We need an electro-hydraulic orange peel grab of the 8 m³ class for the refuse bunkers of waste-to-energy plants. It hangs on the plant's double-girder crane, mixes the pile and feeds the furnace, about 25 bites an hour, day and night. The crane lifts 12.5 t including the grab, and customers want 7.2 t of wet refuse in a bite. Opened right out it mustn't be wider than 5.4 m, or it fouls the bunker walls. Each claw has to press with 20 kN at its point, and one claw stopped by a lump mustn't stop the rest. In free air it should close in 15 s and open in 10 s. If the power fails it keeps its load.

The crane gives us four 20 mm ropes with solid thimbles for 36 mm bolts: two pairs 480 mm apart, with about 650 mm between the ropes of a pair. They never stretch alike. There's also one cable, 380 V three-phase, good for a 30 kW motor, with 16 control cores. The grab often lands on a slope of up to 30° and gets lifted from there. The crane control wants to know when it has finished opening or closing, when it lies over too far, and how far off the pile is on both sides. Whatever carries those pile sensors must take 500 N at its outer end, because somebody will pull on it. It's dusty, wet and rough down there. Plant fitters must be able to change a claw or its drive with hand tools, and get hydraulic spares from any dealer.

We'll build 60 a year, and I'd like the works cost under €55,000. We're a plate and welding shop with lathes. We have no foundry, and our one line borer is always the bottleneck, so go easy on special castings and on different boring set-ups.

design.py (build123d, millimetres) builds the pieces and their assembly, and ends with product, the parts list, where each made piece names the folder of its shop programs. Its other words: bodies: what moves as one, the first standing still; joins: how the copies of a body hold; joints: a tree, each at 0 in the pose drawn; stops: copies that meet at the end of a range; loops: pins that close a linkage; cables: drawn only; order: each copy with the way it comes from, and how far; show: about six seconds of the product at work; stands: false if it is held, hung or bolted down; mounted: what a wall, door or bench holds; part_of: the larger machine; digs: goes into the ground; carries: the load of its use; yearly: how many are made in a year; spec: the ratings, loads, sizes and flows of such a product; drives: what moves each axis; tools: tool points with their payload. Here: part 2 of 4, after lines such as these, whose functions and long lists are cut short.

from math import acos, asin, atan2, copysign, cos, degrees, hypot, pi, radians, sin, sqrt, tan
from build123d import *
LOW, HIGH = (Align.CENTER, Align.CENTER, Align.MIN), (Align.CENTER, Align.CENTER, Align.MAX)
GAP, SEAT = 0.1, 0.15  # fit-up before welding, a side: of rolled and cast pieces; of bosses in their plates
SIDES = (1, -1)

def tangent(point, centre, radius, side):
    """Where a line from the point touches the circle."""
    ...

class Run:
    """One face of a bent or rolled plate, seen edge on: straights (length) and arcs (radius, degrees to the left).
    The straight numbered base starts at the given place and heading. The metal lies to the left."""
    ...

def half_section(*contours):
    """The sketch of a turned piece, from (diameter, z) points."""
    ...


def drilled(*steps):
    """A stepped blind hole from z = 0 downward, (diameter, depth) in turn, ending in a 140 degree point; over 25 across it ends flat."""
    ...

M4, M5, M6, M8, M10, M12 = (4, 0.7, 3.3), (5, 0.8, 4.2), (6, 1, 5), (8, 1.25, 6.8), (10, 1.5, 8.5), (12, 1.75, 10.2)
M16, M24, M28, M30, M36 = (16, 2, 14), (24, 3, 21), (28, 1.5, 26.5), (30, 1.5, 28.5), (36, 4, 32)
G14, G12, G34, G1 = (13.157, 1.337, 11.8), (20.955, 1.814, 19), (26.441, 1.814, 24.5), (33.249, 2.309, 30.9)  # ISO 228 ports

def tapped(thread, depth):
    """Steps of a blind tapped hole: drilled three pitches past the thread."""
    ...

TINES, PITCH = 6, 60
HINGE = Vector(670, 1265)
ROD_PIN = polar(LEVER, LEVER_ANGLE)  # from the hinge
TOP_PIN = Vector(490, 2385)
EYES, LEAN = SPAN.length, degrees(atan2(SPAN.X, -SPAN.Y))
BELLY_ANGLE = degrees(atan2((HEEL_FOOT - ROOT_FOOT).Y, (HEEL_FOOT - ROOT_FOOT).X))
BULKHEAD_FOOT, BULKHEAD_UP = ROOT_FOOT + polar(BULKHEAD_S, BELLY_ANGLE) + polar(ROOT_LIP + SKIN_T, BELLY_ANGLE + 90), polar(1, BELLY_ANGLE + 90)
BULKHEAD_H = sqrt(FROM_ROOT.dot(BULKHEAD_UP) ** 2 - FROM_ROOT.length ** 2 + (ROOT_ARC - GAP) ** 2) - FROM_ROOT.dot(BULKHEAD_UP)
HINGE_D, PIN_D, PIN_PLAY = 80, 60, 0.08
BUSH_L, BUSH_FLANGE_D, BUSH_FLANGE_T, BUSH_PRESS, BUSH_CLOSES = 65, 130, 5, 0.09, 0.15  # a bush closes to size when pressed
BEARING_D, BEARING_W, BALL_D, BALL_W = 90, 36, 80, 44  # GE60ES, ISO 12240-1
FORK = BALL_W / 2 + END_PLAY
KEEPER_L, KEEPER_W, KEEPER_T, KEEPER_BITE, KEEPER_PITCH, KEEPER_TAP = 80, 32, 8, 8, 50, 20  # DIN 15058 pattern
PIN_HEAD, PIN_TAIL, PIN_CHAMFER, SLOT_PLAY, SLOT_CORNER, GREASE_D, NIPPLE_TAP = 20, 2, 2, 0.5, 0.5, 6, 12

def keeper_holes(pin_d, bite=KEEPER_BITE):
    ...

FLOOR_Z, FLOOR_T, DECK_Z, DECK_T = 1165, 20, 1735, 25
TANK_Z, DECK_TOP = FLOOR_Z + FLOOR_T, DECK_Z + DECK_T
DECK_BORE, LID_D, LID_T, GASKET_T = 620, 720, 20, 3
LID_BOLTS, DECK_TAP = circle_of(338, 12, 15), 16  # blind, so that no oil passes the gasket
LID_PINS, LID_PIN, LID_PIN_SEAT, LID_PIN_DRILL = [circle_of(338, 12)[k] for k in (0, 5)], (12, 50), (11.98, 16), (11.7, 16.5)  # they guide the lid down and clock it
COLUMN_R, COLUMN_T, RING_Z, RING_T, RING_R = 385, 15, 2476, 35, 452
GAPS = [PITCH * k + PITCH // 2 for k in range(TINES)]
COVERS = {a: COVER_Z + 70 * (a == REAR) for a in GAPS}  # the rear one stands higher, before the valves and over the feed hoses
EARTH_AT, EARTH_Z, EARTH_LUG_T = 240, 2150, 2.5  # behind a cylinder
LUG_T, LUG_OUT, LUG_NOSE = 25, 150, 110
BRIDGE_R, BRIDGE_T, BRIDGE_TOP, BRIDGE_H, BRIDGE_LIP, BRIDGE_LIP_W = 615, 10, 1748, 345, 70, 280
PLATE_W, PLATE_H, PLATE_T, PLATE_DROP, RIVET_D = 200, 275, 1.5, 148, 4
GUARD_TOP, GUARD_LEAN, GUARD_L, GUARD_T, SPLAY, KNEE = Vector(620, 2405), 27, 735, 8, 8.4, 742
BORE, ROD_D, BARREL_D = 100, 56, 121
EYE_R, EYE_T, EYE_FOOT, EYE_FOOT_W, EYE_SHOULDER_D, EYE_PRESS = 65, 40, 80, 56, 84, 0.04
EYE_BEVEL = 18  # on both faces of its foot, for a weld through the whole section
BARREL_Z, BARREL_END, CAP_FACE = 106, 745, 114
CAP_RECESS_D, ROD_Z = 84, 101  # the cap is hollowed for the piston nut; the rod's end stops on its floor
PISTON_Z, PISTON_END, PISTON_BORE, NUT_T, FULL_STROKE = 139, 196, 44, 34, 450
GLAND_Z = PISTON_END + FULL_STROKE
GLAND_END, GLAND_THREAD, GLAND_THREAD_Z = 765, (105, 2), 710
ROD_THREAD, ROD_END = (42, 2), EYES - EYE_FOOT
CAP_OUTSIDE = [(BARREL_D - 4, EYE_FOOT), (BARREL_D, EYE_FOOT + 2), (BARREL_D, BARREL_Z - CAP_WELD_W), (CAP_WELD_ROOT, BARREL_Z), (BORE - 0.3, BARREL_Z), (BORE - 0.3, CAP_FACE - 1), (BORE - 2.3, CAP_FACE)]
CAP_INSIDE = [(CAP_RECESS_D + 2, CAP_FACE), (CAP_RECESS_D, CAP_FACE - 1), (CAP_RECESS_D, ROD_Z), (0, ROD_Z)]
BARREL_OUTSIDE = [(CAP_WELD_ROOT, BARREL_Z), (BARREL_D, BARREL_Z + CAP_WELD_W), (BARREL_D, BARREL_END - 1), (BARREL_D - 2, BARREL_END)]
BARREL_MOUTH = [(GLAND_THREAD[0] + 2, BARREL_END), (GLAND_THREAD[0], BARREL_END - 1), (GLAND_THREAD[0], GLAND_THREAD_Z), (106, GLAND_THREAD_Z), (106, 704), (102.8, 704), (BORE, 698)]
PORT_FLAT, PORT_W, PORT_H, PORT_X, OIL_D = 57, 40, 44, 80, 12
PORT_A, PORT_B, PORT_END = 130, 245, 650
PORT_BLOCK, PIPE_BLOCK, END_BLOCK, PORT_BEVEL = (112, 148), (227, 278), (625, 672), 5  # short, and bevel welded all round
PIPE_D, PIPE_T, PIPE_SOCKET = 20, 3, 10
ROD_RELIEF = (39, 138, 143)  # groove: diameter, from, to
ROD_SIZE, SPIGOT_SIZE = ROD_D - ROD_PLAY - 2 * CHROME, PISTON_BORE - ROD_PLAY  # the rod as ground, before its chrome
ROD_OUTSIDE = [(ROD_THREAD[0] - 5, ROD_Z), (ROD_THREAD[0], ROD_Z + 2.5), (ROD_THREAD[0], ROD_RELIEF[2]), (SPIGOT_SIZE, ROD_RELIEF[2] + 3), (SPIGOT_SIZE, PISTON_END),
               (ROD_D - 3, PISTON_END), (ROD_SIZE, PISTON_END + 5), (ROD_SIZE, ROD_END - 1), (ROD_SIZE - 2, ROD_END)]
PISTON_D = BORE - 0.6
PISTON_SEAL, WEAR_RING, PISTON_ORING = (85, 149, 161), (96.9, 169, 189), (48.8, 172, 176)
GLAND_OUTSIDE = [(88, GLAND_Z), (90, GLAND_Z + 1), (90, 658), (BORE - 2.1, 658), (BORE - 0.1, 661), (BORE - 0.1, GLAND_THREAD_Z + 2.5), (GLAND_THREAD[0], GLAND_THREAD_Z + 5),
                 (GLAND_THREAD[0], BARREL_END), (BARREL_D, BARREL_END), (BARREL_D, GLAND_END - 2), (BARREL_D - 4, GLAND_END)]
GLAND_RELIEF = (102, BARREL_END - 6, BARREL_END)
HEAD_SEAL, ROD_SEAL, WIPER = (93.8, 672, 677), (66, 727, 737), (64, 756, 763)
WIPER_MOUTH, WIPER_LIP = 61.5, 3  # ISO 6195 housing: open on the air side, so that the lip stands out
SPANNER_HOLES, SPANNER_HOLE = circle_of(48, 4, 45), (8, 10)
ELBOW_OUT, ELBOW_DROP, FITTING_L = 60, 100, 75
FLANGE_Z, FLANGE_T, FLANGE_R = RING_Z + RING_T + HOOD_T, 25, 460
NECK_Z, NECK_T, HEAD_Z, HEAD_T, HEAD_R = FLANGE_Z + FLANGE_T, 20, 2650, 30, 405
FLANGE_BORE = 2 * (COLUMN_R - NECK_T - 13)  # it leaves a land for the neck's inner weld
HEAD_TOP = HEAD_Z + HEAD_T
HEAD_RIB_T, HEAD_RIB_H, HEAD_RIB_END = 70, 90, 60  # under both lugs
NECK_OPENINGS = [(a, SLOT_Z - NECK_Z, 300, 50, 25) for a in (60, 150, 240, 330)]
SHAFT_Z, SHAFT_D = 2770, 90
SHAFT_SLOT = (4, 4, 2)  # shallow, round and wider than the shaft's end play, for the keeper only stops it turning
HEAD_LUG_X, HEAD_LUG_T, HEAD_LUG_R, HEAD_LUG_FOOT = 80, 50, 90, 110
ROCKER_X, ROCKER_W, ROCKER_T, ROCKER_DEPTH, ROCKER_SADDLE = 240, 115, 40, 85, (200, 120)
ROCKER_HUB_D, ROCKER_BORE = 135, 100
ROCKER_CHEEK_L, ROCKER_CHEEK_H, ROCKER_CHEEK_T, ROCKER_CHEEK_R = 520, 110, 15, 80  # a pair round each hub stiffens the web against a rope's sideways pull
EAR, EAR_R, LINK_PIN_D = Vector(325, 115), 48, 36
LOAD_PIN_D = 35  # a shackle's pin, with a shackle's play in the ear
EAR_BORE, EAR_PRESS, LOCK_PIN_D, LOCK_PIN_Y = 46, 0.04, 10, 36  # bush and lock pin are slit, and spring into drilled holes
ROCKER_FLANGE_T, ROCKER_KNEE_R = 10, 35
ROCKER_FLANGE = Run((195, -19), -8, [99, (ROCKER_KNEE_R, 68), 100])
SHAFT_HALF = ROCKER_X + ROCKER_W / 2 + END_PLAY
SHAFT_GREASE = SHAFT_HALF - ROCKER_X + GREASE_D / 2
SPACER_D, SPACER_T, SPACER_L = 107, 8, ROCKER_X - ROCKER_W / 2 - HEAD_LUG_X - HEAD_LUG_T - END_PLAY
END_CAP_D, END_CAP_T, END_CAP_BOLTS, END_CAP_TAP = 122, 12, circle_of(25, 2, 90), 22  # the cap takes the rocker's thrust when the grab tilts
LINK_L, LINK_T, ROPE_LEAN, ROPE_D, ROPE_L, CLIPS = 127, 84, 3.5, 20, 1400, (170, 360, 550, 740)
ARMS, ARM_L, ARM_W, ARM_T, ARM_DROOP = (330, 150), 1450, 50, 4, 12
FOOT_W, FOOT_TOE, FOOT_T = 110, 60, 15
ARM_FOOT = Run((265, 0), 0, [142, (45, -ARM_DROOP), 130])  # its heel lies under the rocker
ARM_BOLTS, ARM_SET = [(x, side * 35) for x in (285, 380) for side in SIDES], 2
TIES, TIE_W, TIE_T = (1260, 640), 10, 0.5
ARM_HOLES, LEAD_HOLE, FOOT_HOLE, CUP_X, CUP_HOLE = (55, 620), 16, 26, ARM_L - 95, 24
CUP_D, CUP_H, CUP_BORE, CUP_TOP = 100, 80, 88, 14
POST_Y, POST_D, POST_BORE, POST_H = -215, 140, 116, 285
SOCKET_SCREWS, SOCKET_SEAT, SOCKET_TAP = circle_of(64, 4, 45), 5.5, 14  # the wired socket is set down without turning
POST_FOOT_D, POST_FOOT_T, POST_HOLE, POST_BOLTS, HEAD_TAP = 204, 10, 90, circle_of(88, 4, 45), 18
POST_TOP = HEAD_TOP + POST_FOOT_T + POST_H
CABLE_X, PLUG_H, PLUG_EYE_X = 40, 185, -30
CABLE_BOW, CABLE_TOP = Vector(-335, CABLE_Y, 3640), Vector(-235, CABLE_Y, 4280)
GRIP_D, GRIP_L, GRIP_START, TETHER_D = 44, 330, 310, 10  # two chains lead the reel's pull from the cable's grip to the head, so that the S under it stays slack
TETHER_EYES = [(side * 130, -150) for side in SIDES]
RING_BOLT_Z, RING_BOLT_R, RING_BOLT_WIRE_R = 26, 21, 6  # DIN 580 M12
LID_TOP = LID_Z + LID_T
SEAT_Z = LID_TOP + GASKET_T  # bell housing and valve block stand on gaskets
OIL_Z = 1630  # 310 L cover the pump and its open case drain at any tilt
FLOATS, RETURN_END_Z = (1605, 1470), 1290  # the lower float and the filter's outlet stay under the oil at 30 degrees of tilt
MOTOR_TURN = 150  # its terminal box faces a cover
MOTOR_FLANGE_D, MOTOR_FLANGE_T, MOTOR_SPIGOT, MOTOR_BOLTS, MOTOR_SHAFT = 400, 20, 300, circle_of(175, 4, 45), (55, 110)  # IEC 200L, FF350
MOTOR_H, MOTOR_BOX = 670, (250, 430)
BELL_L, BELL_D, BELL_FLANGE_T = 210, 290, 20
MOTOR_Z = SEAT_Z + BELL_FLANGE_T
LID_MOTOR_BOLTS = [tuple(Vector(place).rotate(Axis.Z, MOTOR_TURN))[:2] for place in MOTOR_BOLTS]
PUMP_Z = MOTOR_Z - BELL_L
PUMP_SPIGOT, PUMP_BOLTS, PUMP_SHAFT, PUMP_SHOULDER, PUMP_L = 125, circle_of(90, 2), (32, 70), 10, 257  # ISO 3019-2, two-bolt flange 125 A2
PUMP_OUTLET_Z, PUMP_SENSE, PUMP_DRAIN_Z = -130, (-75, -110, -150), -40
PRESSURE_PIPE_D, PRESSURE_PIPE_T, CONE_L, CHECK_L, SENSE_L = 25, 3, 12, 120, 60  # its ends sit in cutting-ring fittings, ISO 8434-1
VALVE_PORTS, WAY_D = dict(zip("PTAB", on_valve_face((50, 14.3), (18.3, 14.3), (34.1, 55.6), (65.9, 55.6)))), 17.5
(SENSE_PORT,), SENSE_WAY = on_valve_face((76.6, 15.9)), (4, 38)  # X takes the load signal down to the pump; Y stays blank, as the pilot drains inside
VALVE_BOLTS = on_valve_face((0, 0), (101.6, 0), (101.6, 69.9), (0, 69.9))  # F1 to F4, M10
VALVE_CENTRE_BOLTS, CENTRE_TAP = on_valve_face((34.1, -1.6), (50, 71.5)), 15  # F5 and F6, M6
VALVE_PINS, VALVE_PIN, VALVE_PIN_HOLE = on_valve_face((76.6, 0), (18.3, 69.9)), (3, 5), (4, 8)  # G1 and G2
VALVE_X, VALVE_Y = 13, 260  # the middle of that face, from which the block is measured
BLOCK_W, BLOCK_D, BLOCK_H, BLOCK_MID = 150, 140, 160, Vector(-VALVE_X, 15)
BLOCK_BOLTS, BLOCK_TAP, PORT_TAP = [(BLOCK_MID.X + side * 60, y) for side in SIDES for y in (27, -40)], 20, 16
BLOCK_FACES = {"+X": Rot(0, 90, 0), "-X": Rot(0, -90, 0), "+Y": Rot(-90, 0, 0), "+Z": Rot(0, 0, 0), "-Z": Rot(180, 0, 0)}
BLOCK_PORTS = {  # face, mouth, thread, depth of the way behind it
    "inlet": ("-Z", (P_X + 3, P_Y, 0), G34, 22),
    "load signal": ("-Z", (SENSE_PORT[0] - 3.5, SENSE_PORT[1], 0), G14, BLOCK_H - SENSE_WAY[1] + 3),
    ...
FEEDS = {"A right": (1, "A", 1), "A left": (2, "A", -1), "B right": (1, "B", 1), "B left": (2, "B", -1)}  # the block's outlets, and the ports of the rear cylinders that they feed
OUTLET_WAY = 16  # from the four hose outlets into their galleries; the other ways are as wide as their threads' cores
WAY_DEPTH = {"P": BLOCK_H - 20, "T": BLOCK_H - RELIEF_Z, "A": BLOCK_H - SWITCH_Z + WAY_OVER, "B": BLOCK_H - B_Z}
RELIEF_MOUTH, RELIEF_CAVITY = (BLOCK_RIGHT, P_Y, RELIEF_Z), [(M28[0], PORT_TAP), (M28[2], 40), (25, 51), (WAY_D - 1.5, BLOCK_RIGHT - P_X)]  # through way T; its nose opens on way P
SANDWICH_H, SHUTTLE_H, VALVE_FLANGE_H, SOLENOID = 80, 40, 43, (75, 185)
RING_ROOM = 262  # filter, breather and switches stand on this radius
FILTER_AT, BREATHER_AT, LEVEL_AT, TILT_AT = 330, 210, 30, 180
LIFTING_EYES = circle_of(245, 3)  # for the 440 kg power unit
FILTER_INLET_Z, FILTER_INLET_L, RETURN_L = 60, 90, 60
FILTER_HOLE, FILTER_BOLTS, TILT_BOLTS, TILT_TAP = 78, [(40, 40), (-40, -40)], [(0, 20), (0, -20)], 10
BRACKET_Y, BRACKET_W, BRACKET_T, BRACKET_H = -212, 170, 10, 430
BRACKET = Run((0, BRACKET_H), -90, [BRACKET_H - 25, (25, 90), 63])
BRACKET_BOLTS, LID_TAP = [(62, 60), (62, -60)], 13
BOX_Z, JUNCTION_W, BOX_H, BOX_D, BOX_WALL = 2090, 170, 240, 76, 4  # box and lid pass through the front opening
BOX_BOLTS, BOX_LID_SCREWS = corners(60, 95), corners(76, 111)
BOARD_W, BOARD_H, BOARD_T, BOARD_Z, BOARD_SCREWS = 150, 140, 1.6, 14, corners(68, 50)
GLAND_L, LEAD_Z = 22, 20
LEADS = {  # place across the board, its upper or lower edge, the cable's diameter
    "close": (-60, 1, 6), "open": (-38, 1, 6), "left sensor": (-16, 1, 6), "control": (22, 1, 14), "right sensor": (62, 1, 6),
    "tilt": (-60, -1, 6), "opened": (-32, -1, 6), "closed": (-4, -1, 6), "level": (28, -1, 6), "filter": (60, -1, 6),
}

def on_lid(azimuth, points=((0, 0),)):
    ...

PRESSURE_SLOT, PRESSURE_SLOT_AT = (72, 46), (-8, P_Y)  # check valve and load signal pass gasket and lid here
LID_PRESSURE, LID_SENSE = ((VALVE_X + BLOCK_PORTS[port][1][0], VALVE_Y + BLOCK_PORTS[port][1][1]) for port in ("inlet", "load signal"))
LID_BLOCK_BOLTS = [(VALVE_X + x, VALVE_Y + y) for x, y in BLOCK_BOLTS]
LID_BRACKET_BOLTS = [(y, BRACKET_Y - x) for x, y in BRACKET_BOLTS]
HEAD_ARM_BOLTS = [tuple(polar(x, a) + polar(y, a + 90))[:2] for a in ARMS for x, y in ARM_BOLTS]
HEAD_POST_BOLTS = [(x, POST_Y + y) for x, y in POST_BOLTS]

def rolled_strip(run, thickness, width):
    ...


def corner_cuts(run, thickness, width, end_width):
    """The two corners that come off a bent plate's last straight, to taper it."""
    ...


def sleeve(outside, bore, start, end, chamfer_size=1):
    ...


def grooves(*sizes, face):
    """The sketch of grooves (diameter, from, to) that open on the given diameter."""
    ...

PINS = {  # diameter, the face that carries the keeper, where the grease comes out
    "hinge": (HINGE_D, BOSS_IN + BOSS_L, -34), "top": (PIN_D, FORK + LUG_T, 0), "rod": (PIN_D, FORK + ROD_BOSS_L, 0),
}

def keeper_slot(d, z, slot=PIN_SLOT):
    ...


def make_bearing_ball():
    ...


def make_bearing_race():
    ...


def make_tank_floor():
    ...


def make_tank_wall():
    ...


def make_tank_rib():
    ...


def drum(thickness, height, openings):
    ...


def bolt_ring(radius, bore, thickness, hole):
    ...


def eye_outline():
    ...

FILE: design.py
def make_eye():
    with BuildPart() as eye:
        extrude(eye_outline(), EYE_T / 2, both=True)
        with BuildSketch(Plane.XZ):
            Polygon((EYE_FOOT, EYE_T / 2 - EYE_BEVEL), (EYE_FOOT, EYE_T / 2), (EYE_FOOT - EYE_BEVEL, EYE_T / 2), align=None)
            mirror(about=Plane.XZ)
        extrude(amount=EYE_R, both=True, mode=Mode.SUBTRACT)
        with Locations((0, 0, EYE_T / 2)):
            CounterBoreHole(EYE_SHOULDER_D / 2, (BEARING_D - EYE_PRESS) / 2, (EYE_T + BEARING_W) / 2)
        chamfer(eye.faces().sort_by(Axis.Z)[-1].inner_wires()[0].edges(), 1)
    return eye.part


def make_barrel_cap():
    with BuildPart() as cap:
        revolve(half_section([(0, EYE_FOOT)], CAP_OUTSIDE, CAP_INSIDE), Axis.Z)
    return cap.part


def make_barrel():
    with BuildPart() as barrel:
        revolve(half_section(BARREL_OUTSIDE, BARREL_MOUTH, [(BORE, BARREL_Z + 1), (BORE + 2, BARREL_Z)]), Axis.Z)
        for start, end in (PORT_BLOCK, PIPE_BLOCK, END_BLOCK):
            with Locations((PORT_FLAT, 0, (start + end) / 2)):
                Box(PORT_H, BARREL_D, end - start + 2 * SLOT_PLAY, align=(Align.MIN, Align.CENTER, Align.CENTER), mode=Mode.SUBTRACT)
        with BuildSketch(Plane.YZ):
            with Locations((0, PORT_A), (0, PORT_END)):
                Circle(OIL_D / 2)
        extrude(amount=BARREL_D, mode=Mode.SUBTRACT)
    return barrel.part


def oil_block(span, port=None):
    """A block on the barrel's flat, bevelled all round for its weld, and drilled from beneath if the barrel has a port there."""
    with BuildPart() as block:
        with Locations((PORT_FLAT, 0, span[0])):
            Box(PORT_H, PORT_W, span[1] - span[0], align=(Align.MIN, Align.CENTER, Align.MIN))
        chamfer(block.faces().sort_by(Axis.X)[0].edges(), PORT_BEVEL)
        if port:
            with Locations(Pos(PORT_FLAT, 0, port) * Rot(0, -90, 0)):
                add(drilled((OIL_D, PORT_X - PORT_FLAT + 3)), mode=Mode.SUBTRACT)
    return block.part


def make_port_block():
    with BuildPart() as block:
        add(oil_block(PORT_BLOCK, PORT_A))
        with Locations(Pos(PORT_X, 0, PORT_A) * Rot(90, 0, 0)):
            Hole(G12[0] / 2)
    return block.part


def make_pipe_block():
    with BuildPart() as block:
        add(oil_block(PIPE_BLOCK))
        with Locations(Pos(PORT_X, 0, PORT_B) * Rot(90, 0, 0)):
            Hole(G12[0] / 2)
        with Locations((PORT_X, 0, PIPE_BLOCK[1])):
            CounterBoreHole(OIL_D / 2, (PIPE_D + 0.2) / 2, PIPE_SOCKET, PIPE_BLOCK[1] - PORT_B)
    return block.part


def make_end_block():
    with BuildPart() as block:
        add(oil_block(END_BLOCK, PORT_END))
        with Locations(Pos(PORT_X, 0, END_BLOCK[0]) * Rot(180, 0, 0)):
            add(drilled((PIPE_D + 0.2, PIPE_SOCKET), (OIL_D, PORT_END - END_BLOCK[0] + 8)), mode=Mode.SUBTRACT)
    return block.part


PIPE_SPAN = (PIPE_BLOCK[1] - PIPE_SOCKET + 1, END_BLOCK[0] + PIPE_SOCKET - 1)


def make_port_pipe():
    return sleeve(PIPE_D, PIPE_D - 2 * PIPE_T, *PIPE_SPAN, 0)


def make_rod():
    with BuildPart() as rod:
        revolve(half_section([(0, ROD_Z)], ROD_OUTSIDE, [(0, ROD_END)]), Axis.Z)
        revolve(grooves(ROD_RELIEF, face=PISTON_BORE), Axis.Z, mode=Mode.SUBTRACT)
        fillet(rod.edges().filter_by(GeomType.CIRCLE).filter_by_position(Axis.Z, PISTON_END, PISTON_END + 1).sort_by(SortBy.RADIUS)[0], 0.8)
    return rod.part


def make_piston():
    with BuildPart() as piston:
        add(sleeve(PISTON_D, PISTON_BORE, PISTON_Z, PISTON_END))
        revolve(grooves(PISTON_SEAL, WEAR_RING, face=BORE), Axis.Z, mode=Mode.SUBTRACT)
        revolve(grooves(PISTON_ORING, face=PISTON_BORE - 1), Axis.Z, mode=Mode.SUBTRACT)
    return piston.part


GLAND_INSIDE = [(WIPER_MOUTH + 1, GLAND_END), (WIPER_MOUTH, GLAND_END - 0.5), (WIPER_MOUTH, WIPER[1]), (ROD_D, WIPER[1]), (ROD_D, GLAND_Z + 1), (ROD_D + 2, GLAND_Z)]


def make_gland():
    with BuildPart() as gland:
        revolve(half_section(GLAND_OUTSIDE, GLAND_INSIDE), Axis.Z)
        revolve(grooves(HEAD_SEAL, GLAND_RELIEF, face=BARREL_D), Axis.Z, mode=Mode.SUBTRACT)
        revolve(grooves(ROD_SEAL, WIPER, face=ROD_D - 1), Axis.Z, mode=Mode.SUBTRACT)
        with Locations(*[(x, y, GLAND_END) for x, y in SPANNER_HOLES]):
            add(drilled(SPANNER_HOLE), mode=Mode.SUBTRACT)
    return gland.part


def seal_ring(groove, face, squeeze=0.14):
    """A seal in its groove, reaching past the face that it bears on by its squeeze."""
    d, start, end = groove
    lip = d + (face - d) / (1 - squeeze)
    return sleeve(max(d, lip), min(d, lip), start + 0.5, end - 0.5, 0.3)


def make_wiper():
    heel, tip = WIPER[2] - 1, GLAND_END + WIPER_LIP
    with BuildPart() as wiper:
        add(seal_ring(WIPER, ROD_SIZE))
        revolve(half_section([(ROD_D + 1, heel), (WIPER_MOUTH - 0.5, heel), (ROD_D + 1, tip), (ROD_D - 1, tip)]), Axis.Z)
    return wiper.part


def make_wear_ring():
    with BuildPart() as ring:
        add(seal_ring(WEAR_RING, BORE - 0.1, 0))
        Box(BORE, 3, 2 * PISTON_END, align=(Align.MIN, Align.CENTER, Align.MIN), mode=Mode.SUBTRACT)
    return ring.part


def make_o_ring(bore, cord):
    with BuildPart() as ring:
        Torus((bore + cord) / 2, cord / 2)
    return ring.part


# ================================================================ head
def make_head_flange():
    return bolt_ring(FLANGE_R, FLANGE_BORE, FLANGE_T, 26)


def make_neck():
    return drum(NECK_T, HEAD_Z - NECK_Z, NECK_OPENINGS)


def make_head_plate():
    with BuildPart() as plate:
        Cylinder(HEAD_R, HEAD_T, align=LOW)
        with Locations((0, POST_Y)):
            Hole(POST_HOLE / 2 + 5)
        with Locations(*TETHER_EYES):
            Hole(M12[0] / 2)
        for thread, places in ((M12, HEAD_ARM_BOLTS), (M10, HEAD_POST_BOLTS)):
            with Locations(*[(x, y, HEAD_T) for x, y in places]):
                add(drilled(*tapped(thread, HEAD_TAP)), mode=Mode.SUBTRACT)
    return plate.part


def make_head_rib():
    half, lug = sqrt((COLUMN_R - NECK_T - GAP) ** 2 - (HEAD_RIB_T / 2) ** 2), HEAD_LUG_X + HEAD_LUG_T
    edge = [(half, 0), (half, -HEAD_RIB_END), (lug, -HEAD_RIB_H)]
    with BuildPart() as rib:
        with BuildSketch(Plane.XZ):
            Polygon(*[(-x, z) for x, z in edge], *edge[::-1], align=None)
        extrude(amount=HEAD_RIB_T / 2, both=True)
    return rib.part


HEAD_LUG_TAPS = keeper_holes(SHAFT_D, SHAFT_SLOT[0])


def make_head_lug():
    with BuildPart() as lug:
        with BuildSketch():
            with BuildLine():
                foot = [(side * HEAD_LUG_FOOT, HEAD_TOP - SHAFT_Z) for side in SIDES]
                flanks = [tangent(point, (0, 0), HEAD_LUG_R, side) for point, side in zip(foot, SIDES)]
                Polyline(flanks[0], *foot, flanks[1])
                ThreePointArc(flanks[1], (0, HEAD_LUG_R), flanks[0])
            make_face()
        extrude(amount=HEAD_LUG_T, dir=(0, 0, 1))
        Hole(SHAFT_D / 2)
        chamfer(lug.faces().sort_by(Axis.Z)[-1].inner_wires()[0].edges(), 1)
        with Locations(*[(x, y, HEAD_LUG_T) for x, y in HEAD_LUG_TAPS]):
            CounterBoreHole(M10[2] / 2, M10[0] / 2, KEEPER_TAP)
    return lug.part


def make_cross_shaft():
    with BuildPart() as shaft:
        Cylinder((SHAFT_D - PIN_PLAY) / 2, 2 * SHAFT_HALF)
        chamfer(shaft.edges().filter_by(GeomType.CIRCLE), PIN_CHAMFER)
        extrude(keeper_slot(SHAFT_D, HEAD_LUG_X - KEEPER_T, SHAFT_SLOT), SHAFT_D, both=True, mode=Mode.SUBTRACT)
        with Locations(*[Rot(turn, 0, 0) * Pos(x, y, SHAFT_HALF) for turn in (0, 180) for x, y in END_CAP_BOLTS]):
            add(drilled(*tapped(M12, END_CAP_TAP)), mode=Mode.SUBTRACT)
        with Locations(*[Rot(turn, 0, 0) * Pos(0, 0, SHAFT_HALF) for turn in (0, 180)]):
            add(drilled((G14[0], NIPPLE_TAP), (G14[2], SHAFT_GREASE)), mode=Mode.SUBTRACT)
        with BuildSketch(Plane.YZ):
            with Locations((0, ROCKER_X), (0, -ROCKER_X)):
                Circle(GREASE_D / 2)
        extrude(amount=SHAFT_D, mode=Mode.SUBTRACT)
    return shaft.part


def make_shaft_spacer():
    return sleeve(SPACER_D, SPACER_D - 2 * SPACER_T, 0, SPACER_L, 0)


def make_end_cap():
    with BuildPart() as cap:
        Cylinder(END_CAP_D / 2, END_CAP_T, align=LOW)
        Hole(20 / 2)
        with Locations(*END_CAP_BOLTS):
            Hole(13.5 / 2)
    return cap.part


def make_rocker_web():
    under = ROCKER_FLANGE.edges(ROCKER_FLANGE_T + GAP)
    heel, end = ROCKER_FLANGE.point(0, 0, ROCKER_FLANGE_T + GAP), ROCKER_FLANGE.point(2, 1, ROCKER_FLANGE_T + GAP)
    keel = tangent(heel, (0, 0), ROCKER_DEPTH, -1)
    with BuildPart() as web:
        with BuildSketch(Plane.XZ):
            with BuildLine():
                outer, inner = tangent(end, EAR, EAR_R, 1), tangent(ROCKER_SADDLE, EAR, EAR_R, -1)
                Polyline(inner, ROCKER_SADDLE, (0, ROCKER_SADDLE[1]), (0, -ROCKER_DEPTH))
                RadiusArc((0, -ROCKER_DEPTH), keel, -ROCKER_DEPTH)
                Line(keel, heel)
                add(under)
                Line(end, outer)
                ThreePointArc(outer, EAR + Vector(0, EAR_R), inner)
            make_face()
            with Locations(EAR):
                Circle(EAR_BORE / 2, mode=Mode.SUBTRACT)
            mirror(about=Plane.YZ)
            Circle(ROCKER_HUB_D / 2 + SEAT, mode=Mode.SUBTRACT)
        extrude(amount=ROCKER_T / 2, both=True)
    return web.part


def make_rocker_flange():
    return rolled_strip(ROCKER_FLANGE, ROCKER_FLANGE_T, ROCKER_W)


def make_rocker_cheek():
    with BuildPart() as cheek:
        with BuildSketch(Plane.XZ):
            Rectangle(ROCKER_CHEEK_L, ROCKER_CHEEK_H, align=(Align.CENTER, Align.MIN))
            Circle(ROCKER_CHEEK_R)
            Circle(ROCKER_HUB_D / 2 + SEAT, mode=Mode.SUBTRACT)
        extrude(amount=ROCKER_CHEEK_T)
    return cheek.part


def make_rocker_hub():
    return sleeve(ROCKER_HUB_D, ROCKER_BORE, -ROCKER_W / 2, ROCKER_W / 2)


def make_rocker_bush():
    return sleeve(ROCKER_BORE + BUSH_PRESS, SHAFT_D + BUSH_CLOSES, -ROCKER_W / 2, ROCKER_W / 2)


LINK_HALF, LINK_FORK, LINK_SEAT, THIMBLE_W = ROCKER_W / 2, ROCKER_T + 3, 40, 42


def make_link():
    with BuildPart() as link:
        with BuildSketch(Plane.YZ):
            Polygon((-40, -42), (40, -42), (LINK_HALF, 10), (LINK_HALF, LINK_L + 52), (-LINK_HALF, LINK_L + 52), (-LINK_HALF, 10), align=None)
            with Locations((0, 0)):
                Rectangle(LINK_FORK, 2 * (EAR_R + 4), mode=Mode.SUBTRACT)
            with Locations((0, LINK_L)):
                Rectangle(THIMBLE_W + 3, 112, mode=Mode.SUBTRACT)
        extrude(amount=LINK_T / 2, both=True)
        with BuildSketch(Plane.XZ):
            with Locations((0, LINK_L / 2 + 5)):
                SlotOverall(LINK_L + 94, LINK_T - 0.2, rotation=90)
            Circle((LOAD_PIN_D + 0.3) / 2, mode=Mode.SUBTRACT)
            with Locations((0, LINK_L)):
                Circle(LINK_PIN_D / 2, mode=Mode.SUBTRACT)
        extrude(amount=ROCKER_W, both=True, mode=Mode.INTERSECT)
        with BuildSketch(Plane.XZ.offset(LINK_SEAT)):
            Circle(24)
        extrude(amount=LINK_HALF, mode=Mode.SUBTRACT)
        with Locations(Pos(0, LOCK_PIN_Y, 0) * Rot(0, 90, 0)):
            Hole(LOCK_PIN_D / 2)
    return link.part


def make_link_pin():
    with BuildPart() as pin:
        Cylinder(46 / 2, 14, align=LOW)
        Cylinder(LOAD_PIN_D / 2, LINK_SEAT + LINK_HALF - 3, align=HIGH)
        chamfer(pin.edges().sort_by(Axis.Z)[0], PIN_CHAMFER)
        with Locations(Pos(0, 0, -LINK_SEAT - LOCK_PIN_Y) * Rot(0, 90, 0)):
            Hole((LOCK_PIN_D + 0.2) / 2)
    return pin.part


def slit_sleeve(hole, bore, length, slit):
    with BuildPart() as spring:
        add(sleeve(hole + EAR_PRESS, bore, -length / 2, length / 2, 0.5))
        Box(hole, slit, 2 * length, align=(Align.MIN, Align.CENTER, Align.CENTER), mode=Mode.SUBTRACT)
    return spring.part


def make_rope_bolt(head_d=56, head_h=8, length=152, thread_l=36):
    with BuildPart() as pin:
        Cylinder(head_d / 2, head_h, align=LOW)
        Cylinder((LINK_PIN_D - 0.3) / 2, length - thread_l, align=HIGH)
        with Locations((0, 0, thread_l - length)):
            Cylinder(LINK_PIN_D / 2, thread_l, align=HIGH)
        with BuildSketch(Plane.XY.offset(head_h)):
            RegularPolygon(19 / 2, 6, major_radius=False)
        extrude(amount=-12, mode=Mode.SUBTRACT)
    return pin.part


def make_rope():
    """A hoist rope's end: round a solid thimble, and back up under four clips."""
    eye_r, lean, neck_r, apart = 42, 16, 100, ROPE_D / 2 + 0.5
    flank = (eye_r * cos(radians(lean)) - apart - neck_r * (1 - cos(radians(lean)))) / sin(radians(lean))
    path = Run((0, -eye_r), 180, [ROPE_L - 400, (neck_r, lean), flank, (eye_r, -90 - lean), (eye_r, -90 - lean), flank, (neck_r, lean), ROPE_L - 130], 4)
    with BuildPart() as rope:
        wire = Wire(path.edges()).rotate(Axis.X, 90)
        with BuildSketch(Plane(wire @ 0, z_dir=wire % 0)):
            Circle(ROPE_D / 2)
        sweep(path=wire)
        with BuildSketch(Plane.XZ):
            Circle(eye_r - 2)
            Polygon((-36, 12), (36, 12), (14, 90), (-14, 90), align=None)
            Circle((LINK_PIN_D + 0.5) / 2, mode=Mode.SUBTRACT)
        extrude(amount=THIMBLE_W / 2, both=True)
        with Locations(*[(0, 0, z) for z in CLIPS]):
            with Locations((12, 0, 0)):
                Box(28, 62, 36)
            with Locations((-8, 0, 0)):
                Box(52, 48, 12)
            with Locations((36, 19, 0), (36, -19, 0)):
                Cylinder(10, 24, rotation=(0, 90, 0))
    return rope.part


def make_arm():
    with BuildPart() as arm:
        with BuildSketch(Plane.YZ):
            with Locations((0, ARM_W / 2)):
                RectangleRounded(ARM_W, ARM_W, 2 * ARM_T)
                RectangleRounded(ARM_W - 2 * ARM_T, ARM_W - 2 * ARM_T, ARM_T, mode=Mode.SUBTRACT)
        extrude(amount=ARM_L)
        with Locations(*[(x, 0) for x in ARM_HOLES]):
            Cylinder(LEAD_HOLE / 2, 3 * ARM_T, mode=Mode.SUBTRACT)
        with Locations((CUP_X, 0)):
            Cylinder(CUP_HOLE / 2, 3 * ARM_T, mode=Mode.SUBTRACT)
    return arm.part


ARM_ROOT = ARM_FOOT.point(2, ARM_SET / ARM_FOOT.steps[2], FOOT_T)


def make_arm_foot():
    with BuildPart() as foot:
        add(rolled_strip(ARM_FOOT, FOOT_T, FOOT_W))
        add(corner_cuts(ARM_FOOT, FOOT_T, FOOT_W, FOOT_TOE), mode=Mode.SUBTRACT)
        with Locations(*ARM_BOLTS):
            Hole(13.5 / 2)
        with Locations(Pos(ARM_ROOT.X, 0, ARM_ROOT.Y) * Rot(0, ARM_DROOP, 0) * Pos(ARM_HOLES[0], 0, 0)):
            Hole(FOOT_HOLE / 2)
    return foot.part


def make_grommet(hole, bore, wall, lip):
    with BuildPart() as grommet:
        add(sleeve(hole + lip, bore, -lip, wall + lip))
        revolve(grooves((hole, 0, wall), face=hole + 2 * lip), Axis.Z, mode=Mode.SUBTRACT)
    return grommet.part


def make_arm_cap():
    with BuildPart() as cap:
        with BuildSketch():
            RectangleRounded(ARM_W - 2, ARM_W - 2, 2 * ARM_T - 1)
            Circle(LEAD_HOLE / 2, mode=Mode.SUBTRACT)
        extrude(amount=ARM_T)
    return cap.part


CUP_INSIDE = [(CUP_BORE + 2, -CUP_H), (CUP_BORE, 1 - CUP_H), (CUP_BORE, -CUP_TOP), (M30[0], -CUP_TOP), (M30[0], 0)]


def make_sensor_cup():
    with BuildPart() as cup:
        revolve(half_section(CUP_INSIDE, [(CUP_D - 2, 0), (CUP_D, -1), (CUP_D, 1 - CUP_H), (CUP_D - 2, -CUP_H)]), Axis.Z)
    return cup.part


def make_arm_tie():
    with BuildPart() as tie:
        with BuildSketch(Plane.YZ):
            with Locations((0, ARM_W / 2)):
                RectangleRounded(ARM_W + 2 * TIE_T, ARM_W + 2 * TIE_T, 2 * ARM_T + TIE_T)
                RectangleRounded(ARM_W, ARM_W, 2 * ARM_T, mode=Mode.SUBTRACT)
        extrude(amount=TIE_W / 2, both=True)
        with Locations((0, 0, ARM_W + TIE_T)):
            Box(TIE_W + 2, 14, 4, align=LOW)
    return tie.part


def make_cable_post():
    with BuildPart() as post:
        add(sleeve(POST_D, POST_BORE, 0, POST_H, 0))
        with Locations(*[(x, y, POST_H) for x, y in SOCKET_SCREWS]):
            add(drilled(*tapped(M6, SOCKET_TAP)), mode=Mode.SUBTRACT)
    return post.part


def make_post_foot():
    with BuildPart() as foot:
        Cylinder(POST_FOOT_D / 2, POST_FOOT_T, align=LOW)
        Hole(POST_HOLE / 2)
        with Locations(*POST_BOLTS):
            Hole(11 / 2)
    return foot.part


def make_socket():
    with BuildPart() as socket:
        revolve(half_section([(0, -18), (POST_BORE - 3, -18), (POST_BORE - 1, -17), (POST_BORE - 1, 0), (146, 0), (146, 12), (110, 12), (110, 32), (0, 32)]), Axis.Z)
        with Locations(*[(x, y, 12) for x, y in SOCKET_SCREWS]):
            CounterBoreHole(6.6 / 2, 11 / 2, 12 - SOCKET_SEAT)
    return socket.part


def make_plug_ring():
    with BuildPart() as ring:
        revolve(half_section([(110, 12), (142, 12), (146, 14), (146, 44), (142, 46), (110, 46)]), Axis.Z)
    return ring.part


def make_plug():
    with BuildPart() as plug:
        revolve(half_section([(0, 32), (110, 32), (110, 46), (POST_D, 46), (POST_D, PLUG_H - 40), (POST_D - 12, PLUG_H - 30), (0, PLUG_H - 30)]), Axis.Z)
        with BuildSketch(Plane.XY.offset(52)):
            with PolarLocations(POST_D / 2, 8):
                Rectangle(8, 8)  # grip ribs
        extrude(amount=PLUG_H - 95)
        with BuildSketch(Plane.XY.offset(PLUG_H - 32)):
            with Locations((CABLE_X, 0)):
                RegularPolygon(27, 6)
        extrude(amount=32)
        with Locations((PLUG_EYE_X, 0, PLUG_H - 18)):
            Torus(16, 5, rotation=(90, 0, 0))
    return plug.part


# ================================================================ power unit
def make_lid():
    with BuildPart() as lid:
        Cylinder(LID_D / 2, LID_T, align=LOW)
        for d, places in ((BELL_D + 1, [(0, 0)]), (FILTER_HOLE, on_lid(FILTER_AT)), (13.5, LID_BOLTS), (LID_PIN[0] + 0.5, LID_PINS), (11, LID_BLOCK_BOLTS),
                          (M16[0], LID_MOTOR_BOLTS), (M12[0], LIFTING_EYES), (G1[0], on_lid(BREATHER_AT) + on_lid(LEVEL_AT))):
            with Locations(*places):
                Hole(d / 2)
        with BuildSketch():
            with Locations(Vector(VALVE_X, VALVE_Y) + Vector(PRESSURE_SLOT_AT)):
                SlotOverall(*PRESSURE_SLOT)
        extrude(amount=LID_T, mode=Mode.SUBTRACT)
        for thread, depth, places in ((M8, LID_TAP, on_lid(FILTER_AT, FILTER_BOLTS) + LID_BRACKET_BOLTS), (M5, TILT_TAP, on_lid(TILT_AT, TILT_BOLTS))):
            with Locations(*[(x, y, LID_T) for x, y in places]):
                add(drilled(*tapped(thread, depth)), mode=Mode.SUBTRACT)
    return lid.part


def make_lid_gasket():
    with BuildPart() as gasket:
        Cylinder(LID_D / 2, GASKET_T, align=LOW)
        Hole(DECK_BORE / 2 + 2)
        with Locations(*LID_BOLTS, *LID_PINS):
            Hole(13.5 / 2)
    return gasket.part


def make_bell_gasket():
    with BuildPart() as gasket:
        Cylinder(MOTOR_FLANGE_D / 2, GASKET_T, align=LOW)
        Hole(BELL_D / 2 + 1)
        with Locations(*MOTOR_BOLTS):
            Hole(17 / 2)
    return gasket.part


def make_block_gasket():
    with BuildPart() as gasket:
        with BuildSketch():
            with Locations(BLOCK_MID):
                Rectangle(BLOCK_W, BLOCK_D)
            with Locations(PRESSURE_SLOT_AT):
                SlotOverall(*PRESSURE_SLOT, mode=Mode.SUBTRACT)
            with Locations(*BLOCK_BOLTS):
                Circle(11 / 2, mode=Mode.SUBTRACT)
        extrude(amount=GASKET_T)
    return gasket.part

def make_valve_block():
    face_holes = [*(([place], [(WAY_D, WAY_DEPTH[port])]) for port, place in VALVE_PORTS.items()), ([SENSE_PORT], [SENSE_WAY]), (VALVE_PINS, [VALVE_PIN_HOLE]),
                  (VALVE_BOLTS, tapped(M10, BLOCK_TAP)), (VALVE_CENTRE_BOLTS, tapped(M6, CENTRE_TAP))]
    with BuildPart() as block:
        with Locations(BLOCK_MID):
            Box(BLOCK_W, BLOCK_D, BLOCK_H, align=LOW)
        for places, steps in face_holes:
            with Locations(*[(x, y, BLOCK_H) for x, y in places]):
                add(drilled(*steps), mode=Mode.SUBTRACT)
        with Locations(*[Pos(x, y, 0) * BLOCK_FACES["-Z"] for x, y in BLOCK_BOLTS]):
            add(drilled(*tapped(M10, BLOCK_TAP)), mode=Mode.SUBTRACT)
        for name, (face, mouth, size, depth) in BLOCK_PORTS.items():
            steps = [*tapped(size, PORT_TAP), (OUTLET_WAY, depth)] if name in FEEDS else [(size[0], PORT_TAP), (size[2], depth)]
            with Locations(Pos(mouth) * BLOCK_FACES[face]):
                add(drilled(*steps), mode=Mode.SUBTRACT)
        with Locations(Pos(RELIEF_MOUTH) * BLOCK_FACES["+X"]):
            add(drilled(*RELIEF_CAVITY), mode=Mode.SUBTRACT)
    return block.part


PRESSURE_PIPE_SPAN = (PUMP_Z + PUMP_OUTLET_Z - CONE_L, SEAT_Z - CHECK_L + CONE_L)


def make_pressure_pipe():
    return sleeve(PRESSURE_PIPE_D, PRESSURE_PIPE_D - 2 * PRESSURE_PIPE_T, 0, PRESSURE_PIPE_SPAN[1] - PRESSURE_PIPE_SPAN[0], 0)


def make_box_bracket():
    with BuildPart() as bracket:
        add(rolled_strip(BRACKET, BRACKET_T, BRACKET_W))
        with Locations(*BRACKET_BOLTS):
            Hole(9 / 2)
        with Locations(*[Pos(0, x, BOX_Z - LID_TOP + y) * Rot(0, 90, 0) for x, y in BOX_BOLTS]):
            Hole(M6[0] / 2)
    return bracket.part


def make_junction_board():
    with BuildPart() as board:
        with BuildSketch():
            RectangleRounded(BOARD_W, BOARD_H, 3)
            with Locations(*BOARD_SCREWS):
                Circle(4.3 / 2, mode=Mode.SUBTRACT)
        extrude(amount=BOARD_T)
    return board.part


# ---------------------------------------------------------------- bought units, to their catalogue sizes
def make_motor():
    box_x, box_z = MOTOR_BOX
    with BuildPart() as motor:
        revolve(half_section([(60.2, 3), (150, 3), (150, -5), (MOTOR_SPIGOT, -5), (MOTOR_SPIGOT, 0), (MOTOR_FLANGE_D, 0), (MOTOR_FLANGE_D, MOTOR_FLANGE_T), (290, MOTOR_FLANGE_T), (290, 90), (330, 110), (330, 520),
                              (396, 520), (396, MOTOR_H - 40), (330, MOTOR_H), (0, MOTOR_H), (0, 500.5), (60.2, 500.5), (60.2, 450), (201.4, 450), (201.4, 150), (60.2, 150)]), Axis.Z)
        with BuildSketch(Plane.XY.offset(115)):
            with PolarLocations(175, 24):
                Rectangle(36, 6)
        extrude(amount=405)
        with Locations((box_x - 20, 0, box_z - 100)):
            Box(150, 180, 200)
        with Locations((box_x, -40, box_z)):
            Cylinder(22, 30, align=LOW)
        with Locations((box_x, 40, box_z)):
            Cylinder(10, 30, align=LOW)
        with Locations(*[(x, y, 0) for x, y in MOTOR_BOLTS]):
            Cylinder(18.5 / 2, MOTOR_FLANGE_T, align=LOW, mode=Mode.SUBTRACT)
    return motor.part


def keyed_shaft(size, key, journal, shoulder=0):
    """A shaft end along +z with its parallel key (DIN 6885), and the journal whose shoulder stops the hub."""
    d, length = size
    with BuildPart() as shaft:
        Cylinder(d / 2, length, align=LOW)
        chamfer(shaft.edges().sort_by(Axis.Z)[-1], 1)
        with Locations((0, 0, shoulder)):
            Cylinder(journal[0] / 2, journal[1] + shoulder, align=HIGH)
        with Locations((d / 2 - 2, 0, length - 5)):
            Box(2 * (key[1] + 2), key[0], length - 25, align=HIGH)
    return shaft.part


MOTOR_KEY, PUMP_KEY, HUB_SIZES = (16, 4), (10, 3), (120, 26)


def make_motor_rotor():
    with BuildPart() as rotor:
        add(keyed_shaft(MOTOR_SHAFT, MOTOR_KEY, (60, 500)))
        with Locations((0, 0, -300)):
            Cylinder(200 / 2, 240)
    return rotor.part


def coupling_hub(bore, key, length, first_jaw):
    outside, jaw = HUB_SIZES
    with BuildPart() as hub:
        Cylinder(outside / 2, length, align=HIGH)
        Hole((bore - 0.03) / 2)
        chamfer(hub.faces().sort_by(Axis.Z)[0].inner_wires()[0].edges(), 1)
        with BuildSketch():
            with PolarLocations(47, 3, first_jaw):
                Rectangle(22, 20)
        extrude(amount=jaw - 2)
        chamfer(hub.edges().group_by(Axis.Z)[-1], 3)
        Box(bore + 2 * key[1] + 0.6, key[0] + 0.04, length, align=HIGH, mode=Mode.SUBTRACT)
    return hub.part


def make_spider():
    outside, jaw = HUB_SIZES
    with BuildPart() as spider:
        with BuildSketch():
            Circle(outside / 2 - 2)
            Circle(30, mode=Mode.SUBTRACT)
            with PolarLocations(51, 6):
                Rectangle(30, 20, mode=Mode.SUBTRACT)
        extrude(amount=jaw)
    return spider.part


def make_bell_housing():
    with BuildPart() as bell:
        revolve(half_section([(MOTOR_SPIGOT + 0.1, 0), (MOTOR_FLANGE_D, 0), (MOTOR_FLANGE_D, -BELL_FLANGE_T), (BELL_D, -BELL_FLANGE_T), (BELL_D, -45), (250, -BELL_L), (PUMP_SPIGOT + 0.1, -BELL_L),
                              (PUMP_SPIGOT + 0.1, 30 - BELL_L), (232, 30 - BELL_L), (BELL_D - 24, -45), (BELL_D - 24, -6), (MOTOR_SPIGOT + 0.1, -6)]), Axis.Z)
        with Locations(*LID_MOTOR_BOLTS):
            Hole(18.5 / 2)
        with Locations(*[(x, y, -BELL_L) for x, y in PUMP_BOLTS]):
            Cylinder(M16[0] / 2, 30, align=LOW, mode=Mode.SUBTRACT)
    return bell.part


def make_pump():
    out_x, out_y = LID_PRESSURE
    with BuildPart() as pump:
        Cylinder(PUMP_SPIGOT / 2, 9, align=LOW)
        with BuildSketch():
            Ellipse(112, 95)
            with Locations(*PUMP_BOLTS):
                Circle(18 / 2, mode=Mode.SUBTRACT)
        extrude(amount=-20)
        with BuildSketch():
            RectangleRounded(150, 170, 40)
            with Locations(*PUMP_BOLTS):
                Circle(42 / 2, mode=Mode.SUBTRACT)  # room for the bolts' socket
        extrude(amount=-PUMP_L)
        with Locations((0, -110, -150)):
            Box(50, 60, 130)  # load-sensing regulator and power limiter
        with Locations(PUMP_SENSE):
            Cylinder(18 / 2, 50, rotation=(0, 90, 0), align=LOW)
        with Locations((out_x, 80, PUMP_OUTLET_Z - 70)):
            Cylinder(22, out_y - 80, rotation=(-90, 0, 0), align=LOW)
        with Locations((out_x, out_y, PUMP_OUTLET_Z)):
            Cylinder(24, 95, align=HIGH)
            Hole(PRESSURE_PIPE_D / 2, CONE_L)
        with Locations(Pos(0, -85, PUMP_DRAIN_Z) * Rot(90, 0, 0)):
            Hole(G12[0] / 2, 30)  # the upper case drain, left open under the oil: the case fills and vents through it
        with Locations((0, 0, 9)):
            Cylinder(40.2 / 2, 69.5, align=HIGH, mode=Mode.SUBTRACT)
        with Locations((0, 0, -PUMP_L)):
            Cylinder(47.8 / 2, 24, align=LOW, mode=Mode.SUBTRACT)  # G 1 1/2 inlet
    return pump.part


def screw_in(thread_d, thread_l, across, hex_h, *body, bore=0):
    """A fitting: its thread below z = 0, a hexagon, then rounds (diameter, up to z)."""
    with BuildPart() as fitting:
        Cylinder(thread_d / 2, thread_l, align=HIGH)
        with BuildSketch():
            RegularPolygon(across / 2, 6, major_radius=False)
        extrude(amount=hex_h)
        for (d, top), start in zip(body, [hex_h, *(top for _, top in body)]):
            with Locations((0, 0, start)):
                Cylinder(d / 2, top - start, align=LOW)
        if bore:
            Hole(bore / 2)
    return fitting.part


def make_hose_elbow():
    with BuildPart() as elbow:
        add(screw_in(G12[0], 12, 27, 12, (20, ELBOW_OUT + 12)))
        with Locations(Pos(0, 0, ELBOW_OUT) * Rot(0, 90, 0)):
            Cylinder(18 / 2, ELBOW_DROP, align=LOW)
            with Locations((0, 0, ELBOW_DROP)):
                Cylinder(28 / 2, 65, align=HIGH)
            Cylinder(9 / 2, ELBOW_DROP, align=LOW, mode=Mode.SUBTRACT)
        with Locations((0, 0, -12)):
            Cylinder(11 / 2, ELBOW_OUT + 18, align=LOW, mode=Mode.SUBTRACT)
    return elbow.part


def make_check_valve():
    with BuildPart() as valve:
        add(screw_in(G34[0], 14, 36, 60, (38, CHECK_L), bore=16))
        with Locations((0, 0, CHECK_L)):
            Hole(PRESSURE_PIPE_D / 2, CONE_L)
    return valve.part


def make_main_relief_valve():
    (_, neck), (nose_d, seat) = RELIEF_CAVITY[1:3]
    with BuildPart() as valve:
        add(screw_in(M28[0], PORT_TAP - 2, 32, 14, (26, 45), (16, 62)))
        Cylinder(21 / 2, neck, align=HIGH)
        with Locations((0, 0, -neck)):
            Cylinder((nose_d - 0.06) / 2, seat - neck - 1, align=HIGH)
    return valve.part


def make_screw_plug():  # DIN 908
    with BuildPart() as plug:
        Cylinder(G12[0] / 2, 12, align=HIGH)
        Cylinder(26 / 2, 4, align=LOW)
        with BuildSketch(Plane.XY.offset(4)):
            RegularPolygon(10 / 2, 6, major_radius=False)
        extrude(amount=-7.5, mode=Mode.SUBTRACT)
    return plug.part


def make_eye_bolt():  # DIN 580
    with BuildPart() as bolt:
        Cylinder(M12[0] / 2, 20.5, align=HIGH)
        Cylinder(30 / 2, 10, align=LOW)
        with Locations((0, 0, RING_BOLT_Z)):
            Torus(RING_BOLT_R, RING_BOLT_WIRE_R, rotation=(0, 90, 0))
    return bolt.part


def make_dowel(d, length):  # ISO 2338
    with BuildPart() as dowel:
        Cylinder(d / 2, length, align=LOW)
        chamfer(dowel.edges().filter_by(GeomType.CIRCLE), d / 10)
    return dowel.part


def make_level_switch():
    with BuildPart() as switch:
        add(screw_in(G1[0], 18, 41, 14, (36, 60), (14, 75)))
        Cylinder(10 / 2, LID_TOP - FLOATS[-1] + 45, align=HIGH)
        with Locations(*[(0, 0, z - LID_TOP) for z in FLOATS]):
            Cylinder(28 / 2, 40)
    return switch.part


def make_breather():
    with BuildPart() as breather:
        add(screw_in(G1[0], 18, 41, 14, (30, 45), (70, 100)))
        Cylinder(5 / 2, LID_TOP - OIL_Z + 70, align=HIGH)  # dipstick
    return breather.part


def make_pile_sensor():
    with BuildPart() as sensor:
        add(screw_in(M30[0], CUP_TOP - 1, 36, 6, (30, 30), (46, 55)))
        Cylinder(12 / 2, CUP_TOP + 2, align=HIGH)
    return sensor.part


def make_return_filter():
    with BuildPart() as unit:
        with BuildSketch():
            RectangleRounded(100, 100, 10)
            with Locations(*FILTER_BOLTS):
                Circle(9 / 2, mode=Mode.SUBTRACT)
        extrude(amount=10)
        Cylinder(45, 110, align=LOW)
        Cylinder(FILTER_HOLE / 2 - 1, 260, align=HIGH)
        Cylinder(40 / 2, LID_TOP - RETURN_END_Z, align=HIGH)
        with Locations((0, 0, FILTER_INLET_Z)):
            Cylinder(22, FILTER_INLET_L, rotation=(-90, 0, 0), align=LOW)
            Cylinder(12, 75, rotation=(90, 0, 0), align=LOW)  # clogging switch
    return unit.part


def make_tilt_switch():
    with BuildPart() as switch:
        Box(40, 54, 6, align=LOW)
        Box(40, 26, 32, align=LOW)
        Cylinder(7, 47, align=LOW)
        with Locations(*TILT_BOLTS):
            Hole(5.5 / 2)
    return switch.part


def valve_plate(length, height):
    """What every valve of the stack has of ISO 4401-07: six screw holes, and two locating pins beneath."""
    with BuildPart() as plate:
        Box(length, 92, height, align=LOW)
        for d, places in ((11, VALVE_BOLTS), (6.6, VALVE_CENTRE_BOLTS)):
            with Locations(*places):
                Hole(d / 2)
        with Locations(*VALVE_PINS):
            Cylinder(VALVE_PIN[0] / 2, VALVE_PIN[1], align=HIGH)
    return plate.part


def sandwich_valve(height, cartridge_d, cartridge_l, length=160):
    with BuildPart() as valve:
        add(valve_plate(length, height))
        with Locations((0, 0, height / 2)):
            Cylinder(cartridge_d / 2, length + 2 * cartridge_l, rotation=(0, 90, 0))
        with Locations(*VALVE_PORTS.values()):
            Hole(WAY_D / 2)
        with Locations(SENSE_PORT):
            Hole(SENSE_WAY[0] / 2)
        with Locations(*[(x, y, height) for x, y in VALVE_PINS]):
            Hole(VALVE_PIN_HOLE[0] / 2, VALVE_PIN_HOLE[1])
    return valve.part


def make_directional_valve():
    plug_x, plug_z = SOLENOID
    with BuildPart() as valve:
        add(valve_plate(140, VALVE_FLANGE_H))
        Box(140, 50, 100, align=LOW)
        with Locations((0, 0, 45)):
            Box(200, 50, 70)
        with Locations((0, 0, 100)):
            Box(70, 46, 48, align=LOW)
        with Locations((0, 0, 125)):
            Cylinder(22, 205, rotation=(0, 90, 0))
        with Locations((plug_x, 0, plug_z), (-plug_x, 0, plug_z)):
            Box(28, 28, 45, align=HIGH)
        with Locations(*VALVE_PORTS.values()):
            Cylinder(WAY_D / 2, 25, align=LOW, mode=Mode.SUBTRACT)
    return valve.part


def make_junction_box():
    with BuildPart() as box:
        with BuildSketch():
            RectangleRounded(JUNCTION_W, BOX_H, 8)
        extrude(amount=BOX_D)
        with BuildSketch(Plane.XY.offset(BOX_WALL)):
            RectangleRounded(JUNCTION_W - 2 * BOX_WALL, BOX_H - 2 * BOX_WALL, 4)
            with Locations(*BOX_LID_SCREWS):
                Rectangle(16, 16, mode=Mode.SUBTRACT)
        extrude(amount=BOX_D, mode=Mode.SUBTRACT)
        with Locations(*BOARD_SCREWS):
            Cylinder(5, BOARD_Z, align=LOW)
        for x, edge, d in LEADS.values():
            with Locations(Pos(x, edge * (BOX_H / 2 - BOX_WALL), LEAD_Z) * Rot(-90 * edge, 0, 0)):
                Cylinder(d / 2 + 6, GLAND_L + BOX_WALL, align=LOW)
                Cylinder(d / 2 + 0.5, GLAND_L + BOX_WALL, align=LOW, mode=Mode.SUBTRACT)
        with Locations(*BOX_BOLTS):
            Hole(6.6 / 2)
        with Locations(*[(x, y, BOARD_Z) for x, y in BOARD_SCREWS]):
            Hole(M4[0] / 2, 9)
        with Locations(*[(x, y, BOX_D) for x, y in BOX_LID_SCREWS]):
            Hole(M5[0] / 2, 15)
    return box.part


def make_junction_lid():
    with BuildPart() as lid:
        with BuildSketch():
            RectangleRounded(JUNCTION_W, BOX_H, 8)
            with Locations(*BOX_LID_SCREWS):
                Circle(5.5 / 2, mode=Mode.SUBTRACT)
        extrude(amount=BOX_WALL)
    return lid.part


def make_earth_lug():
    with BuildPart() as lug:
        with BuildSketch():
            with Locations((5, 0)):
                SlotOverall(30, 20)
            Circle(10.5 / 2, mode=Mode.SUBTRACT)
        extrude(amount=EARTH_LUG_T)
        with Locations((17, 0, 4.5)):
            Cylinder(9 / 2, 22, rotation=(0, 90, 0), align=LOW)
    return lug.part


def make_hex_bolt(d, length):  # ISO 4017
    across, height = {8: (13, 5.3), 10: (16, 6.4), 12: (18, 7.5), 16: (24, 10), 24: (36, 15)}[d]
    return screw_in(d, length, across, height)


def make_cap_screw(d, length):  # ISO 4762
    head, key = {4: (7, 3), 5: (8.5, 4), 6: (10, 5), 8: (13, 6), 10: (16, 8), 12: (18, 10)}[d]
    with BuildPart() as screw:
        Cylinder(d / 2, length, align=HIGH)
        Cylinder(head / 2, d, align=LOW)
        with BuildSketch(Plane.XY.offset(d)):
            RegularPolygon(key / 2, 6, major_radius=False)
        extrude(amount=-d / 2, mode=Mode.SUBTRACT)
    return screw.part


def make_nut(d, across, height):
    with BuildPart() as nut:
        with BuildSketch():
            RegularPolygon(across / 2, 6, major_radius=False)
            Circle(d / 2, mode=Mode.SUBTRACT)
        extrude(amount=height)
    return nut.part


def make_rivet(grip):
    with BuildPart() as rivet:
        revolve(half_section([(0, 2.4), (4, 1.8), (7, 0), (RIVET_D, 0), (RIVET_D, -grip), (7, -grip), (4, -grip - 1.8), (0, -grip - 2.4)]), Axis.Z)
    return rivet.part


# ================================================================ places
STATIONS = [Rot(0, 0, PITCH * k) for k in range(TINES)]
AXLES = (Rot(-90, 0, 0), Rot(90, 0, 0))  # z along +y and along -y
FLIP = Rot(180, 0, 0)


def at(point):
    return Pos(point.X, 0, point.Y)


def each(frames, *places):
    return [frame * place for frame in frames for place in places]


def holes(points, z=0):
    return [Pos(x, y, z) for x, y in points]


TINE_AT = each(STATIONS, at(HINGE))
BULKHEAD_AT = each(TINE_AT, at(BULKHEAD_FOOT + BULKHEAD_UP * BULKHEAD_H / 2) * Rot(0, -90 - BELLY_ANGLE, 0))
ROD_PIN_AT = each(TINE_AT, at(ROD_PIN) * Rot(0, 180, 0))
TOP_LUG_AT = each(STATIONS, Pos(0, FORK + LUG_T, 0), Pos(0, -FORK, 0))
CYLINDER_AT = each(STATIONS, at(TOP_PIN) * Rot(0, 180 - LEAN, 0))
GUARD_AT = each(STATIONS, at(GUARD_TOP) * Rot(0, 90 - GUARD_LEAN, 0))
CHEEK_AT = [Pos(KNEE, side * LUG_OUT, -GUARD_T) * AXLES[0] for side in SIDES]
BRIDGE_AT = {a: Rot(0, 0, a) * Pos(BRIDGE_R - BRIDGE_T, 0, BRIDGE_TOP) * Rot(0, 90, 0) for a in GAPS}
COVER_AT = [Rot(0, 0, a) * Pos(COLUMN_R, 0, z) * Rot(90, 90, 0) for a, z in COVERS.items()]
EARTH_LUG_AT = Rot(0, 0, EARTH_AT) * Pos(sqrt((COLUMN_R - COLUMN_T) ** 2 - 10 ** 2), 0, EARTH_Z) * Rot(0, -90, 0)
PIN_AT = {"hinge": each(TINE_AT, AXLES[1]), "top": each(STATIONS, at(TOP_PIN) * AXLES[1] * Rot(0, 0, -90)), "rod": each(ROD_PIN_AT, AXLES[1])}
SHAFT_AT = Pos(0, 0, SHAFT_Z) * Rot(0, -90, 90)  # its keeper slot and grease outlets lie in the neutral plane
SHAFT_ENDS = each(each([SHAFT_AT], FLIP, Pos()), Pos(0, 0, SHAFT_HALF))
KEEPER_AT = [*(frame * Pos(keeper_holes(d)[0][0], 0, face) for kind, (d, face, _) in PINS.items() for frame in PIN_AT[kind]),
             SHAFT_AT * Pos(HEAD_LUG_TAPS[0][0], 0, HEAD_LUG_X) * FLIP]
EYE_AT = [Plane((0, 0, 0), (0, 0, 1), (0, 1, 0)).location, Plane((0, 0, EYES), (0, 0, -1), (0, 1, 0)).location]
HOSE_PORT_AT = {(k, line, side): cylinder * Pos(PORT_X, side * PORT_W / 2, z) * Rot(0, LEAN - 180, 0) * Plane((0, 0, 0), (0, 0, -1), (0, side, 0)).location
                for k, cylinder in enumerate(CYLINDER_AT) for line, z in (("A", PORT_A), ("B", PORT_B)) for side in SIDES}
RING_PORTS = [port for port in HOSE_PORT_AT if port not in FEEDS.values()]
ROCKER_AT = [Pos(side * ROCKER_X, 0, SHAFT_Z) * Rot(0, 0, 90 * side) for side in SIDES]  # their y points inward
LINK_AT = each(ROCKER_AT, *[Pos(side * EAR.X, 0, EAR.Y) * Rot(0, side * ROPE_LEAN, 0) for side in SIDES])
FOOT_AT = [Rot(0, 0, a) * Pos(0, 0, HEAD_TOP) for a in ARMS]
ARM_AT = each(FOOT_AT, at(ARM_ROOT) * Rot(0, ARM_DROOP, 0))
ARM_END = Pos(ARM_L, 0, ARM_W / 2) * Rot(0, 90, 0)
PLUG_AT = Pos(0, POST_Y, POST_TOP)
GRIP_AT = Pos(CABLE_BOW) * Rot(0, (CABLE_TOP - CABLE_BOW).get_angle(Vector(0, 0, 1)), 0) * Pos(0, 0, GRIP_START)
TETHER_EYE_AT = each(holes(TETHER_EYES, HEAD_TOP), Rot(0, 0, 90))
MOTOR_AT = Pos(0, 0, MOTOR_Z) * Rot(0, 0, MOTOR_TURN)
BLOCK_AT = Pos(VALVE_X, VALVE_Y, SEAT_Z)
IN_BLOCK = {name: BLOCK_AT * Pos(mouth) * BLOCK_FACES[face] for name, (face, mouth, *_) in BLOCK_PORTS.items()}
VALVE_AT = BLOCK_AT * Pos(0, 0, BLOCK_H + 2 * SANDWICH_H + SHUTTLE_H)
ON_LID = {a: Rot(0, 0, a) * Pos(RING_ROOM, 0, LID_TOP) for a in (FILTER_AT, BREATHER_AT, LEVEL_AT, TILT_AT)}
BRACKET_AT = Pos(0, BRACKET_Y, LID_TOP) * Rot(0, 0, -90)
BOX_AT = Pos(0, BRACKET_Y - BRACKET_T, BOX_Z) * AXLES[1]


def copies(piece, *places):
    return [place * piece for place in places]


if __name__ == "__main__":
    eye, race, ball = make_eye(), make_bearing_race(), make_bearing_ball()
    pressure_switch = screw_in(G14[0], 12, 27, 12, (30, 65), (14, 80))
    assembly = Compound(children=[
        Pos(0, 0, FLOOR_Z) * make_tank_floor(),  # Tank floor-1
        *copies(make_tank_wall(), Pos(0, 0, TANK_Z), Pos(0, 0, TANK_Z) * Rot(0, 0, 180)),  # Tank wall
        *copies(make_tank_rib(), *each(STATIONS, *[Pos(0, side * (FORK + LUG_T / 2), TANK_Z) for side in SIDES])),  # Tank rib
